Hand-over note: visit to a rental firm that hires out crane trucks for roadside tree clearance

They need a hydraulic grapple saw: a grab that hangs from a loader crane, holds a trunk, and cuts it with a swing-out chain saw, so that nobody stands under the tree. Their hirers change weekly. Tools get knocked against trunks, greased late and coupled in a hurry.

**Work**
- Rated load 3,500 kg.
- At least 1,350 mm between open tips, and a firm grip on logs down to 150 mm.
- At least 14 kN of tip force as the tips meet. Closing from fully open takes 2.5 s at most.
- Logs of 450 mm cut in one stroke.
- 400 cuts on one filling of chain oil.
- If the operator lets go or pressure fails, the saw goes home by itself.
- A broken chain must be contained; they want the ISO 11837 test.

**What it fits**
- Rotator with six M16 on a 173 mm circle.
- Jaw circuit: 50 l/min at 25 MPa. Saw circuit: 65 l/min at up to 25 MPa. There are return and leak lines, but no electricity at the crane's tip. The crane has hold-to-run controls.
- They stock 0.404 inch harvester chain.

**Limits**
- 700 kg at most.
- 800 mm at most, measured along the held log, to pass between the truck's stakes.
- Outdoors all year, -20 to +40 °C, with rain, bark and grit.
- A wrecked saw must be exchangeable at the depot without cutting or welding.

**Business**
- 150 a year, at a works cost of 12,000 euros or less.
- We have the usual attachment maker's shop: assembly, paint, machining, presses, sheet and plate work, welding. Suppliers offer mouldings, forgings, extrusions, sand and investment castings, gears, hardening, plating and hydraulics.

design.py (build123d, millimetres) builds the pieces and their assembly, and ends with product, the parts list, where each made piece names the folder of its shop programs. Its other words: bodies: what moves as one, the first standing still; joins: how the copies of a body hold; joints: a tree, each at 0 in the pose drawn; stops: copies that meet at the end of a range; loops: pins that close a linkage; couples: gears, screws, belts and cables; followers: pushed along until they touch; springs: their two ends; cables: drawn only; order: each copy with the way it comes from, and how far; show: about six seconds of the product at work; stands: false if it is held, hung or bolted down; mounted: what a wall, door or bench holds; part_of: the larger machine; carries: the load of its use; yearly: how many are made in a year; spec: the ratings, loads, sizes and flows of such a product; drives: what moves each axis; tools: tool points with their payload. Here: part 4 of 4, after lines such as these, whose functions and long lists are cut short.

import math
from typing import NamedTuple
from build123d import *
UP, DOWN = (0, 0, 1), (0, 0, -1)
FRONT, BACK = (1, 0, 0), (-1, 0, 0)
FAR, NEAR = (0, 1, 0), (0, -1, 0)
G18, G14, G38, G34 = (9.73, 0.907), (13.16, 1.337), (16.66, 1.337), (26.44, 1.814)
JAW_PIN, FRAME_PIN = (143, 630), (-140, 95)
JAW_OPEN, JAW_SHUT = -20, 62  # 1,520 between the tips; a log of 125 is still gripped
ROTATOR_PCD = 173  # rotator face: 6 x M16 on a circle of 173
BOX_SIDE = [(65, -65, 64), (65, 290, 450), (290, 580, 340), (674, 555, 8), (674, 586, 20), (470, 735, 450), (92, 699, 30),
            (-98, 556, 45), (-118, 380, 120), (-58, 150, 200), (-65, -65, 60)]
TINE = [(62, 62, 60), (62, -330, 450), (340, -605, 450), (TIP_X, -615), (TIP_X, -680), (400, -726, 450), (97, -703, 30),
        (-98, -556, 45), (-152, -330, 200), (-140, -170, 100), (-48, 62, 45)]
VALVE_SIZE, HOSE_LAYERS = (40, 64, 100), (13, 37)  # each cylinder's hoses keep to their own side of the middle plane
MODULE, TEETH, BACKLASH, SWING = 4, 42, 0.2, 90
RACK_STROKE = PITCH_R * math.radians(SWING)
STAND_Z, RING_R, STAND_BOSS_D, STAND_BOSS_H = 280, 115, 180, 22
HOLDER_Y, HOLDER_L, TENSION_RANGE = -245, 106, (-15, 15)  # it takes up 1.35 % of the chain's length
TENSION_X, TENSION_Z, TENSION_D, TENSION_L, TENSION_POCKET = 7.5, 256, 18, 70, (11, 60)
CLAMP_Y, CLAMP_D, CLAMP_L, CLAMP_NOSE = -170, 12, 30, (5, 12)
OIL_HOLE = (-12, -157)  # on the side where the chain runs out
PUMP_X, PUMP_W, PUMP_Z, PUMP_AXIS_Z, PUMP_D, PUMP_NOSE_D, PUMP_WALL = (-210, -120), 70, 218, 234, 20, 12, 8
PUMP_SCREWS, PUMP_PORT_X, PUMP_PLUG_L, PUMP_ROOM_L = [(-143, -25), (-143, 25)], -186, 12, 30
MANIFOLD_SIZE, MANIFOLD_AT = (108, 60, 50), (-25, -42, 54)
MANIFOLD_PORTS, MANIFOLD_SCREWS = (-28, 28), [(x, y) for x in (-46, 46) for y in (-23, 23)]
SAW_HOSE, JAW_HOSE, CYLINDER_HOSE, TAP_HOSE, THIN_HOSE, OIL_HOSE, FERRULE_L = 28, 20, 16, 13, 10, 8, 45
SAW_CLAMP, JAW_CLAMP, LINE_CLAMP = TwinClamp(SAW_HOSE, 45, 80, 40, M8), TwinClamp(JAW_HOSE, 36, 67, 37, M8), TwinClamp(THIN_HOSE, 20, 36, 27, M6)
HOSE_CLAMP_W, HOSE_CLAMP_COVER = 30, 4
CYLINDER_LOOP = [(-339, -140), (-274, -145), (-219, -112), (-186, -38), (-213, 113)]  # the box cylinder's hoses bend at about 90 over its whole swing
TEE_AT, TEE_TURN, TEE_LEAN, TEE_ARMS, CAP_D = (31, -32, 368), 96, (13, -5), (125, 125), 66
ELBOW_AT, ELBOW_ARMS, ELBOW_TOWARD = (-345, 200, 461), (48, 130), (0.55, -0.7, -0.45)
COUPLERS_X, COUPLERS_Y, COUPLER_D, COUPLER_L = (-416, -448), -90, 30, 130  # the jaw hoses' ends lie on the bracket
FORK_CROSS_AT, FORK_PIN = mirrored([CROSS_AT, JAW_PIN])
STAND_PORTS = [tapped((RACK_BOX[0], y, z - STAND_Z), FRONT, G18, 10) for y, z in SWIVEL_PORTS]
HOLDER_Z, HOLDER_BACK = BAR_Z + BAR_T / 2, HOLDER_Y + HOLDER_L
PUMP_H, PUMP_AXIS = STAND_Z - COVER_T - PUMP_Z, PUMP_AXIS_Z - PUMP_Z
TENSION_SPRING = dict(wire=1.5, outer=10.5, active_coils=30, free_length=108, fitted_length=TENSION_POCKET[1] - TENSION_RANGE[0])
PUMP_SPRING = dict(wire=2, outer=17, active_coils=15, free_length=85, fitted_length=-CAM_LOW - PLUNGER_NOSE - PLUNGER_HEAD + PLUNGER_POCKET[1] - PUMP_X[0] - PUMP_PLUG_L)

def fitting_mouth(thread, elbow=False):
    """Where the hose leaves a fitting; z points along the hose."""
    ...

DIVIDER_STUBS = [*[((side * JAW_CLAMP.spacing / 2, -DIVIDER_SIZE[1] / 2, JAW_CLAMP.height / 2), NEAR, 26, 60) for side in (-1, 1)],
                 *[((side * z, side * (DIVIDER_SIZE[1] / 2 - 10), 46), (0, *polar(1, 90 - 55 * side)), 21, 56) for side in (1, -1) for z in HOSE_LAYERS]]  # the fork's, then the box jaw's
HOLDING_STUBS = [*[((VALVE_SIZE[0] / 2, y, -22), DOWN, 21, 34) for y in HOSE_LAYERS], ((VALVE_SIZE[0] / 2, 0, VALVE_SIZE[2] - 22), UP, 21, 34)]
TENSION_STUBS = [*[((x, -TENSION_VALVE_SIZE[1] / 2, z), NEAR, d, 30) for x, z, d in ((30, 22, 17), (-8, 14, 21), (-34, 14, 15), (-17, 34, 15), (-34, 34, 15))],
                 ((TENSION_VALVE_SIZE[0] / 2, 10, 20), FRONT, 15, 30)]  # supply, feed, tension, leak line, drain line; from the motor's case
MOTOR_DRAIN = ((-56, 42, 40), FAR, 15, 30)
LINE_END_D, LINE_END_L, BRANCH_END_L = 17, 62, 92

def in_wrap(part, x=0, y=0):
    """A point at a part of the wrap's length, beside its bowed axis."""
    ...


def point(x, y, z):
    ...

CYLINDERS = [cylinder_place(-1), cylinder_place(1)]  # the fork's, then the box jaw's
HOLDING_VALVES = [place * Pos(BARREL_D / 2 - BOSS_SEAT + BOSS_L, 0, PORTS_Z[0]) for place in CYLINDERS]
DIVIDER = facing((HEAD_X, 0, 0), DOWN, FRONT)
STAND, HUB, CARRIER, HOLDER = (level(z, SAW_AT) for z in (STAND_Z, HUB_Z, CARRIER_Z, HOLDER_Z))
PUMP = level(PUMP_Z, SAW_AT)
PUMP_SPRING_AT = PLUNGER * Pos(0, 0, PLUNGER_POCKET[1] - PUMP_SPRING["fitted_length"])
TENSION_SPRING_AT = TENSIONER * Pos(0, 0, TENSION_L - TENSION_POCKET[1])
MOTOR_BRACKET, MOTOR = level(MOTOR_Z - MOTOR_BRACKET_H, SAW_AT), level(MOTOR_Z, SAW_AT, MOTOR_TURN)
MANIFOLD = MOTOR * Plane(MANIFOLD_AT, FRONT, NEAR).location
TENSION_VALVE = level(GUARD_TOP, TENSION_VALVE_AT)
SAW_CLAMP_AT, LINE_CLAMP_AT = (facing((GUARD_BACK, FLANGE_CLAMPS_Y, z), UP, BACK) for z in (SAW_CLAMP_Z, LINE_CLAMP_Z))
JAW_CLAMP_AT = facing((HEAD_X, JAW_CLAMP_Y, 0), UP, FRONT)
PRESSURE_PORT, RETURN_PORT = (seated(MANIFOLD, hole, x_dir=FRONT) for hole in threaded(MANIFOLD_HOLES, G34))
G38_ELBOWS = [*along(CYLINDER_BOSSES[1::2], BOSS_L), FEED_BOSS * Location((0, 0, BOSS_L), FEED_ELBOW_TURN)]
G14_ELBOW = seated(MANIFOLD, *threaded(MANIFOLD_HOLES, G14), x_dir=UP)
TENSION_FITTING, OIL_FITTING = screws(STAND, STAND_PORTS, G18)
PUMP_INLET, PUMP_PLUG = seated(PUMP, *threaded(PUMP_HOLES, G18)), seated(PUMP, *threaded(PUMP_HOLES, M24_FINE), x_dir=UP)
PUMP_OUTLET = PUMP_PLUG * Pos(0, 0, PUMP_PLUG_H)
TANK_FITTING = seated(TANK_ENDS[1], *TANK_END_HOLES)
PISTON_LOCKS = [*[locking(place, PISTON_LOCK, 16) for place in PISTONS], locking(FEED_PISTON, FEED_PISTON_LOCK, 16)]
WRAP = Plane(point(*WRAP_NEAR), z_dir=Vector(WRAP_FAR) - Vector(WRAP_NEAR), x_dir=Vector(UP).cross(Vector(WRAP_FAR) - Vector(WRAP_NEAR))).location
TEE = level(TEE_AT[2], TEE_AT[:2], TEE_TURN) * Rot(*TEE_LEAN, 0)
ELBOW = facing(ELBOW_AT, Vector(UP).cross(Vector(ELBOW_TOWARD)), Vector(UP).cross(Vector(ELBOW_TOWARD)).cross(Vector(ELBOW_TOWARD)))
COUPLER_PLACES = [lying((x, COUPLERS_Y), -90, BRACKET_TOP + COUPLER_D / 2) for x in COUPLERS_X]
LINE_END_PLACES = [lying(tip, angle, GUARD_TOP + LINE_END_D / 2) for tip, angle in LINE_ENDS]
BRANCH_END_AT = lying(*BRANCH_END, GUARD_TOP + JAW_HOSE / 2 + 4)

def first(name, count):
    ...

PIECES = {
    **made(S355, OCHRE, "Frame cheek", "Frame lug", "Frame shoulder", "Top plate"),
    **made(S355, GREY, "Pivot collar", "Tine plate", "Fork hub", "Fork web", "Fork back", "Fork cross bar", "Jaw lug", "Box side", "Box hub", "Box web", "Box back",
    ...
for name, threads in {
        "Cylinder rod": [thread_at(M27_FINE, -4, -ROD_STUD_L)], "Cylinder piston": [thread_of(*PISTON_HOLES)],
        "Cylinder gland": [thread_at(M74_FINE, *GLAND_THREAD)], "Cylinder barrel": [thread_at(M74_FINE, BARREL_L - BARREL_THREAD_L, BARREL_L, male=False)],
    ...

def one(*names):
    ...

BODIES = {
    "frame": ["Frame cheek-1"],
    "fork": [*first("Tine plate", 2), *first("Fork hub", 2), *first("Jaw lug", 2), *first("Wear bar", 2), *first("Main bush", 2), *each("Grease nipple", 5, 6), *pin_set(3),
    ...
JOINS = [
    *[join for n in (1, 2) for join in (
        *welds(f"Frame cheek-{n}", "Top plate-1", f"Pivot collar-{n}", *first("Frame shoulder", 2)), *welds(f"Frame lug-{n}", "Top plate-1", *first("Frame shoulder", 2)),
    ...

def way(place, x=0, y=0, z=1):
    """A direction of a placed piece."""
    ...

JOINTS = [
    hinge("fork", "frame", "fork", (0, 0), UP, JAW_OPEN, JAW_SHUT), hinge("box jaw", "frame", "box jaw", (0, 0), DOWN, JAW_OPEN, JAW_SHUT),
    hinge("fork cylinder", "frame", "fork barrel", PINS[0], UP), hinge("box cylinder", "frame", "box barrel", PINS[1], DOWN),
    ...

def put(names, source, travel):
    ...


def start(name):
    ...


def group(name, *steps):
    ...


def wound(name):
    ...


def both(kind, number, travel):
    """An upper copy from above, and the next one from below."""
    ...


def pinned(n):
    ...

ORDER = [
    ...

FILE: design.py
    group("saw drive", start("Saw stand-1"), put(one("Tension fitting", "Oil fitting"), BACK, 15), put(one("Bearing outer ring", "Bearing inner ring"), UP, 25),
          put("@hub", DOWN, 100), put("Bearing nut-1", UP, 15), put("Nut set screw-1", FAR, 35), put("Feed rack-1", DOWN, 55), put("Stand cover-1", DOWN, 25),
          put(first("Cover screw", 8), DOWN, 20), put("Grease nipple-8", FAR, 10), put("Feed rod-1", NEAR, 175), put("@feed gland", NEAR, 85), put("@feed piston", NEAR, 25),
          put("Piston set screw-3", way(PISTON_LOCKS[2]), 25), wound("Feed guide ring-1"), put("@feed barrel", NEAR, 95), put(first("Feed screw", 4), NEAR, 40),
          put("@carrier", DOWN, 60), put(first("Carrier screw", 6), DOWN, 45), put("@pump", BACK, 40), put(first("Pump screw", 2), DOWN, 85),
          put("Motor bracket-1", UP, 15), put(first("Motor bracket screw", 6), UP, 45)),
    group("saw", start("Guard-1"), put("Backing plate-1", DOWN, 90), put("Nose wall-1", DOWN, 10), put(first("Housing post", 2), UP, 10), wound("Edge trim-1"),
          put("@oil tank", FRONT, 60), put(first("Tank lock washer", 2), BACK, 10), put(first("Tank screw", 2), BACK, 30), put("Filler cap-1", BACK, 40),
          put("@saw drive", DOWN, 200), put(first("Stand screw", 6), UP, 30),
          put(one("Motor case", "Motor shaft"), UP, 170), put(first("Motor screw", 4), UP, 30), put("Drive sprocket-1", DOWN, 30), put("Chain catcher-1", DOWN, 10),
          put("Sprocket washer-1", DOWN, 10), put("Sprocket screw-1", DOWN, 25),  # the washer's tab is bent up only now
          put(first("Manifold ring", 2), way(MANIFOLD), 10), put("Motor manifold-1", way(MANIFOLD), 15), put(first("Manifold screw", 4), way(MANIFOLD), 70),
          put(one("Return fitting", "Pressure fitting"), way(MANIFOLD), 20), put("Elbow G14-1", way(G14_ELBOW), 12),
          put(one("Saw hose clamp", "Line clamp"), BACK, 10), put(["Hose clamp screw-2", "Line clamp screw-1"], BACK, 60),
          put("Tension valve-1", UP, 10), put(first("Valve screw", 2), UP, 55), put("Accumulator-1", UP, 15),
          put(one("Guide bar", "Nose wheel"), DOWN, 20), put("Bar clamp-1", DOWN, 10), put(first("Bar screw", 2), DOWN, 40), wound("Saw chain-1")),
    start("Top plate-1"), put(first("Frame lug", 2), FRONT, 20), put("Frame shoulder-1", FAR, 30), put("Frame shoulder-2", NEAR, 30), *both("Frame cheek", 1, 40), *both("Pivot collar", 1, 30),
    put(one("Flow divider", "Jaw hose clamp"), FRONT, 480), put([*first("Divider screw", 2), "Hose clamp screw-1"], FRONT, 85),
    put("@box jaw", way(CYLINDERS[1]), 400), put("@fork", way(CYLINDERS[0]), 400), put(first("Thrust shim", 4), FRONT, 120), put("Main pin-1", UP, 410),
    *[step for kind in ("Main sleeve", "Main washer", "Main pin screw") for step in both(kind, 1, 55)], *pinned(1), *pinned(2),
    put("@bracket", UP, 40), put(first("Bracket screw", 6), UP, 45), put("@saw", UP, 150), put(first("Saw screw", 12), BACK, 40),
    {"put": first("Stay screw", 2), "path": [(-40, 0, 0), (0, 320, 0)]},
    put("@housing", UP, 170), put(first("Lid washer", 2), UP, 10), put(first("Lid screw", 2), UP, 35),
    put([*one("Hose tee", "Branch end"), *first("Line end", 2)], UP, 40), *[put(name, BACK, 80) for name in one("Socket coupler", "Plug coupler", "Hose elbow")],
    put("Spiral wrap-1", NEAR, 40),  # it is wound round the hoses
]


def leaving(place, body="frame", back=False):
    """A hose's station at the mouth of a fitting, on its way out of it or back into it."""
    return body, place.position, -way(place) if back else way(place)


def mouth(place, stub):
    at, direction, _, length = stub
    return place * Plane(Vector(at) + Vector(direction) * length, z_dir=direction).location


def via(*points, body="frame"):
    return [(body, point(*xyz), None) for xyz in points]


def wrapped(x, y):
    """A hose's stations through the spiral wrap, from its far end to its near one; the bundle makes half a turn in it."""
    places = [[WRAP * Pos(in_wrap(part + step, *tuple(Vector(x, y).rotate(Axis.Z, 180 * part))[:2])) for step in (0, -0.01)] for part in (1, 0.75, 0.5, 0.25, 0)]
    return [("wrap", at.position, None if 0 < k < 4 else on.position - at.position) for k, (at, on) in enumerate(places)]


def clamped(place, clamp, side):
    """A hose's stations through the upper (1) or lower (-1) seat of a twin clamp."""
    middle = (place * Pos(side * clamp.spacing / 2, 0, clamp.height / 2)).position
    return [("frame", middle + Vector(0, y, 0), NEAR) for y in (HOSE_CLAMP_W / 2, -HOSE_CLAMP_W / 2)]


def hose(d, *stations):
    """Where a station gives no direction, the hose runs on smoothly."""
    through = []
    for k, (body, at, direction) in enumerate(stations):
        if direction is None:
            direction = (at - stations[k - 1][1]).normalized() + (stations[k + 1][1] - at).normalized()
        through.append([body, [round(v, 1) for v in at], [round(v, 3) for v in Vector(direction).normalized()]])
    return {"d": d, "finish": "black rubber", "through": through}


ELBOW_MOUTHS = [place * fitting_mouth(G38, True) for place in G38_ELBOWS]
VALVE_MOUTHS = [mouth(TENSION_VALVE, stub) for stub in TENSION_STUBS]
DIVIDER_MOUTHS = [mouth(DIVIDER, stub) for stub in DIVIDER_STUBS]


def ending(place, direction, length, body="frame", back=True):
    """A hose's stations in the ferrule that is crimped to it, on its way into it or out of it."""
    return [leaving(mouth(place, ((0, 0, 0), direction, 0, reach)), body, back) for reach in sorted((length, length - FERRULE_L), reverse=back)]


def cylinder_hoses(n, side, body):
    """From the divider's far side in one wide bow to a holding valve, and on to the rod's side."""
    *inlets, outlet = (mouth(HOLDING_VALVES[n], stub) for stub in HOLDING_STUBS)
    bow = (outlet.position + ELBOW_MOUTHS[n].position) / 2 + way(CYLINDERS[n], 3, 0, 0)
    loops = [via(*[(x, side * y, side * z) for x, y in CYLINDER_LOOP]) for z in HOSE_LAYERS]
    return [*[hose(CYLINDER_HOSE, leaving(a), *loop, leaving(b, body, True)) for a, loop, b in zip(DIVIDER_MOUTHS[2 + 2 * n:], loops, inlets)],
            hose(CYLINDER_HOSE, leaving(outlet, body), (body, bow, None), leaving(ELBOW_MOUTHS[n], body, True))]


# The tool has no electrics: the carrier's hold-to-run valves feed it, and its hydraulic lockout stops every drive.
# After the tee's branch, six hoses are the supply. Each runs taut from its port to a clamp at the head, behind the guard's flange or inside the top plate.
# Beyond the clamps they are one wrapped bundle with free ends, here folded back onto the stored tool; at work it rises from the head to the crane, away from jaws and bar.
# Jaws, 25 MPa and 50 l/min: a socket and a plug coupler, flow divider, holding valves, cylinders.
# Saw, up to 25 MPa and 65 to 80 l/min: elbow, manifold, motor, manifold, tee and its coupler; the tee's branch takes the rotator's return.
# Bar feed, reduced to 6.5 MPa whatever the supply does: manifold, valve block, its throttle, the feed cylinder's rod side; air at 1.2 MPa returns the bar.
# Tension, reduced to 3 MPa: valve block, stand, the hub's lower groove, carrier, tension piston, clamp piston.
# Two thin lines go to the crane's tank: the valves' leak line, and the motor's case drain by way of check valve and accumulator.
# Chain oil, 6 ml a cut: tank, inlet check valve, pump, outlet check valve, stand, the hub's upper groove, carrier, quill, holder, the bar's oil hole.
# Pressure hoses are of the flexible kind to ISO 18752; only the cylinders' four bend at work, and they may bend at 65.
CABLES = [
    hose(JAW_HOSE, *ending(BRANCH_END_AT, UP, BRANCH_END_L, back=False), *via((-342, -29, 400), (-305, -70, 437), (-217, -73, 449)), *ending(TEE, FAR, TEE_ARMS[1], "hose tee")),
    hose(SAW_HOSE, leaving(PRESSURE_PORT * fitting_mouth(G34)), *via((-346, 340, 430), (-425, 200, 387), (-437, 69, 327), (-409, -68, 278)), *clamped(SAW_CLAMP_AT, SAW_CLAMP, -1),
         *via((-362, -397, 270)), *wrapped(10, -18), *via((125, -880, 243), (158, -839, 370), (61, -714, 447), (-157, -469, 410), (-238, -228, 388), (-229, -19, 374)),
         *ending(ELBOW, FAR, ELBOW_ARMS[1], "hose elbow")),
    hose(SAW_HOSE, leaving(RETURN_PORT * fitting_mouth(G34)), *via((-300, 315, 420), (-382, 190, 378), (-398, 50, 328), (-386, -100, 306)), *clamped(SAW_CLAMP_AT, SAW_CLAMP, 1),
         *via((-385, -415, 300)), *wrapped(-19, -10), *via((104, -843, 220), (163, -815, 306), (172, -706, 359), (108, -498, 350)), *ending(TEE, BACK, TEE_ARMS[0], "hose tee")),
    hose(JAW_HOSE, leaving(DIVIDER_MOUTHS[0]), *clamped(JAW_CLAMP_AT, JAW_CLAMP, 1), *via((-455, -262, 35), (-445, -345, 110), (-400, -455, 205)), *wrapped(8, 24),
         *via((88, -857, 265), (96, -822, 362), (15, -694, 385), (-190, -500, 290), (-370, -345, 196)), *ending(COUPLER_PLACES[0], UP, COUPLER_L)),
    hose(JAW_HOSE, leaving(DIVIDER_MOUTHS[1]), *clamped(JAW_CLAMP_AT, JAW_CLAMP, -1), *via((-460, -265, -5), (-472, -355, 70), (-425, -475, 195)), *wrapped(-18, 18),
         *via((82, -834, 244), (104, -824, 317), (68, -773, 364), (-215, -510, 235), (-392, -360, 172)), *ending(COUPLER_PLACES[1], UP, COUPLER_L)),
    hose(THIN_HOSE, leaving(VALVE_MOUTHS[3]), *via((-311, 401, 387), (-423, 288, 365), (-474, 120, 305), (-452, -3, 259), (-396, -102, 239)), *clamped(LINE_CLAMP_AT, LINE_CLAMP, 1),
         *via((-360, -400, 241)), *wrapped(17, 5), *via((77, -871, 282), (43, -795, 360), (-38, -694, 364), (-158, -516, 358), (-248, -300, 355), (-230, -111, 355), (-258, -1, 357),
                                                       (-331, -8, 369), (-330, -81, 405), (-198, -165, 406)), leaving(LINE_END_PLACES[1] * Pos(0, 0, LINE_END_L), back=True)),
    hose(THIN_HOSE, leaving(VALVE_MOUTHS[4]), *via((-329, 410, 384), (-439, 294, 355), (-486, 120, 294), (-458, -7, 246), (-393, -101, 223)), *clamped(LINE_CLAMP_AT, LINE_CLAMP, -1),
         *via((-353, -395, 227)), *wrapped(29, 6), *via((70, -884, 284), (32, -803, 360), (-50, -700, 363), (-170, -520, 358), (-265, -300, 356), (-245, -135, 361), (-298, -51, 355),
                                                       (-365, -91, 372), (-309, -172, 403), (-228, -200, 410), (-160, -212, 389)), leaving(LINE_END_PLACES[0] * Pos(0, 0, LINE_END_L), back=True)),
    *cylinder_hoses(0, -1, "fork barrel"), *cylinder_hoses(1, 1, "box barrel"),
    hose(TAP_HOSE, leaving(G14_ELBOW * fitting_mouth(G14, True)), *via((-279, 499, 466), (-321, 430, 449), (-292, 386, 394), (-238, 412, 358)), leaving(VALVE_MOUTHS[0], back=True)),
    hose(CYLINDER_HOSE, leaving(VALVE_MOUTHS[1]), *via((-261, 460, 364), (-271, 411, 348), (-269, 364, 304)), leaving(ELBOW_MOUTHS[2], back=True)),
    hose(THIN_HOSE, leaving(VALVE_MOUTHS[2]), *via((-284, 408, 349), (-294, 358, 285), (-320, 399, 231), (-327, 482, 265)), leaving(TENSION_FITTING * fitting_mouth(G18), back=True)),
    hose(THIN_HOSE, leaving(mouth(MOTOR, MOTOR_DRAIN)), *via((-19, 677, 401), (-62, 696, 361)), leaving(VALVE_MOUTHS[5], back=True)),
    hose(OIL_HOSE, leaving(TANK_FITTING * fitting_mouth(G18)), *via((-250, 320, 232)), leaving(PUMP_INLET * fitting_mouth(G18), back=True)),
    hose(OIL_HOSE, leaving(PUMP_OUTLET * fitting_mouth(G18, True)), *via((-284, 530, 314)), leaving(OIL_FITTING * fitting_mouth(G18), back=True)),
]


def flow(medium, bar, bore, place, inlet, outlet):
    return {"of": medium, "bar": bar, "bore": bore, "in": (place * Pos(inlet)).position, "out": (place * Pos(outlet)).position}


product = {
    "name": "Hydraulic grapple saw",
    "yearly": 150,
    "pieces": PIECES,
    "bodies": BODIES,
    "joins": JOINS,
    "joints": JOINTS,
    "loops": [{"between": ["fork rod", "fork"], "at": point(*FORK_PIN, 0), "axis": UP}, {"between": ["box rod", "box jaw"], "at": point(*JAW_PIN, 0), "axis": UP}],
    "couples": [{"follows": "bar swing", "drive": "feed stroke", "ratio": SWING / RACK_STROKE, "between": one("Swing hub", "Feed rack")},
                {"follows": "nose wheel", "drive": "chain drive", "between": one("Drive sprocket", "Nose wheel"), "belt": "Saw chain-1"}],
    "followers": [{"joint": "pump stroke", "between": one("Pump plunger", "Pump cam"), "toward": -1}],
    "stops": [{"joint": "tension", "at": TENSION_RANGE[0], "between": one("Tension piston", "Bar carrier")}, {"joint": "tension", "at": TENSION_RANGE[1], "between": one("Bar holder", "End plate")}],
    "springs": [{"copy": "Tension spring-1", "from": ["bar", TENSION_SPRING_AT.position], "to": ["swing arm", (TENSION_SPRING_AT * Pos(0, 0, TENSION_SPRING["fitted_length"])).position]},
                {"copy": "Pump spring-1", "from": ["frame", PUMP_SPRING_AT.position], "to": ["plunger", (PUMP_SPRING_AT * Pos(0, 0, PUMP_SPRING["fitted_length"])).position]}],
    "drives": [
        # 96 kN to shut and 65 to open at 25 MPa; the arm is 143 with the tips meeting, which gives 15.7 kN there. The holding valves are the brakes.
        {"joint": "fork stroke", "by": ["Cylinder barrel-1", "Cylinder piston-1"], "rated": 96000, "peak": 96000, "speed": 108, "brake": True},
        {"joint": "box stroke", "by": ["Cylinder barrel-2", "Cylinder piston-2"], "rated": 96000, "peak": 96000, "speed": 108, "brake": True},
        # 16.3 kN of oil against 3.4 to 5.2 kN of air and 1.5 of friction, on a pitch radius of 84: 800 to 960 N m, or 1.6 to 1.9 kN at 500 along the bar
        {"joint": "feed stroke", "by": one("Feed barrel", "Feed piston"), "rated": 9600, "peak": 11400, "speed": 88},
        # 10 cm3 at 22.5 and 25 MPa, less 0.5 in its return and 9 % of losses; with 65 l/min through it the chain runs at 29 m/s
        {"joint": "chain drive", "by": one("Motor case", "Motor shaft"), "rated": 32, "peak": 35, "speed": 39000},
        {"joint": "tension", "by": one("Bar carrier", "Tension piston"), "rated": 760, "peak": 760, "speed": 20}],
    "tools": [{"on": "Box side-1", "at": point(*BOX_SIDE[3][:2], 0), "payload_kg": 1750}, {"on": "Tine plate-1", "at": point(*TINE[3], 0), "payload_kg": 1750}],
    "cables": CABLES,
    "order": ORDER,
    "show": [{"move": {"fork": JAW_OPEN, "box jaw": JAW_OPEN}, "seconds": 0.7}, {"move": {"fork": 48, "box jaw": 48}, "seconds": 1.6},
             {"move": {"tension": -4, "chain drive": 360}, "seconds": 0.3}, {"move": {"tension": 0, "chain drive": 720}, "seconds": 0.3},
             {"move": {"feed stroke": RACK_STROKE, "chain drive": 4320}, "seconds": 1.5, "steady": True}, {"move": {"feed stroke": 0}, "seconds": 1.3},
             {"move": {"fork": 0, "box jaw": 0}, "seconds": 0.9}],
    "stands": False,  # at work it hangs by its top plate, with x pointing down
    "mounted": ["Top plate-1"],
    "part_of": "loader crane with a rotator",
    "carries": [{"on": [*first("Tine plate", 2), *first("Box side", 2)], "newtons": 34300, "way": FRONT}],
    "spec": {"grams": 605000,
             "mates": [["Top plate-1", f"PCD {ROTATOR_PCD}"]],
             "loads": [{"in": "Cylinder barrel-1", "bar": 250}, {"in": "Cylinder barrel-2", "bar": 250}, {"in": "Feed barrel-1", "bar": 65}, {"in": "Air tank tube-1", "bar": 20}],
             "flows": [flow("hydraulic oil", 250, 12, MANIFOLD, (MANIFOLD_PORTS[0], 0, MANIFOLD_SIZE[2]), (MANIFOLD_PORTS[0], 0, 3)),
                       flow("hydraulic oil", 5, 12, MANIFOLD, (MANIFOLD_PORTS[1], 0, 3), (MANIFOLD_PORTS[1], 0, MANIFOLD_SIZE[2])),
                       flow("chain oil", 2, 4, PUMP, (PUMP_PORT_X, -PUMP_W / 2, PUMP_AXIS), (PUMP_X[0], 0, PUMP_AXIS)),
                       flow("chain oil", 5, 1.5, STAND, STAND_PORTS[1].at, (*OIL_HOLE, HOLDER_Z + 1 - STAND_Z)),
                       flow("hydraulic oil", 30, 1.5, STAND, STAND_PORTS[0].at, (TENSION_X, CLAMP_Y + 4.5, TENSION_Z - STAND_Z))]},
}
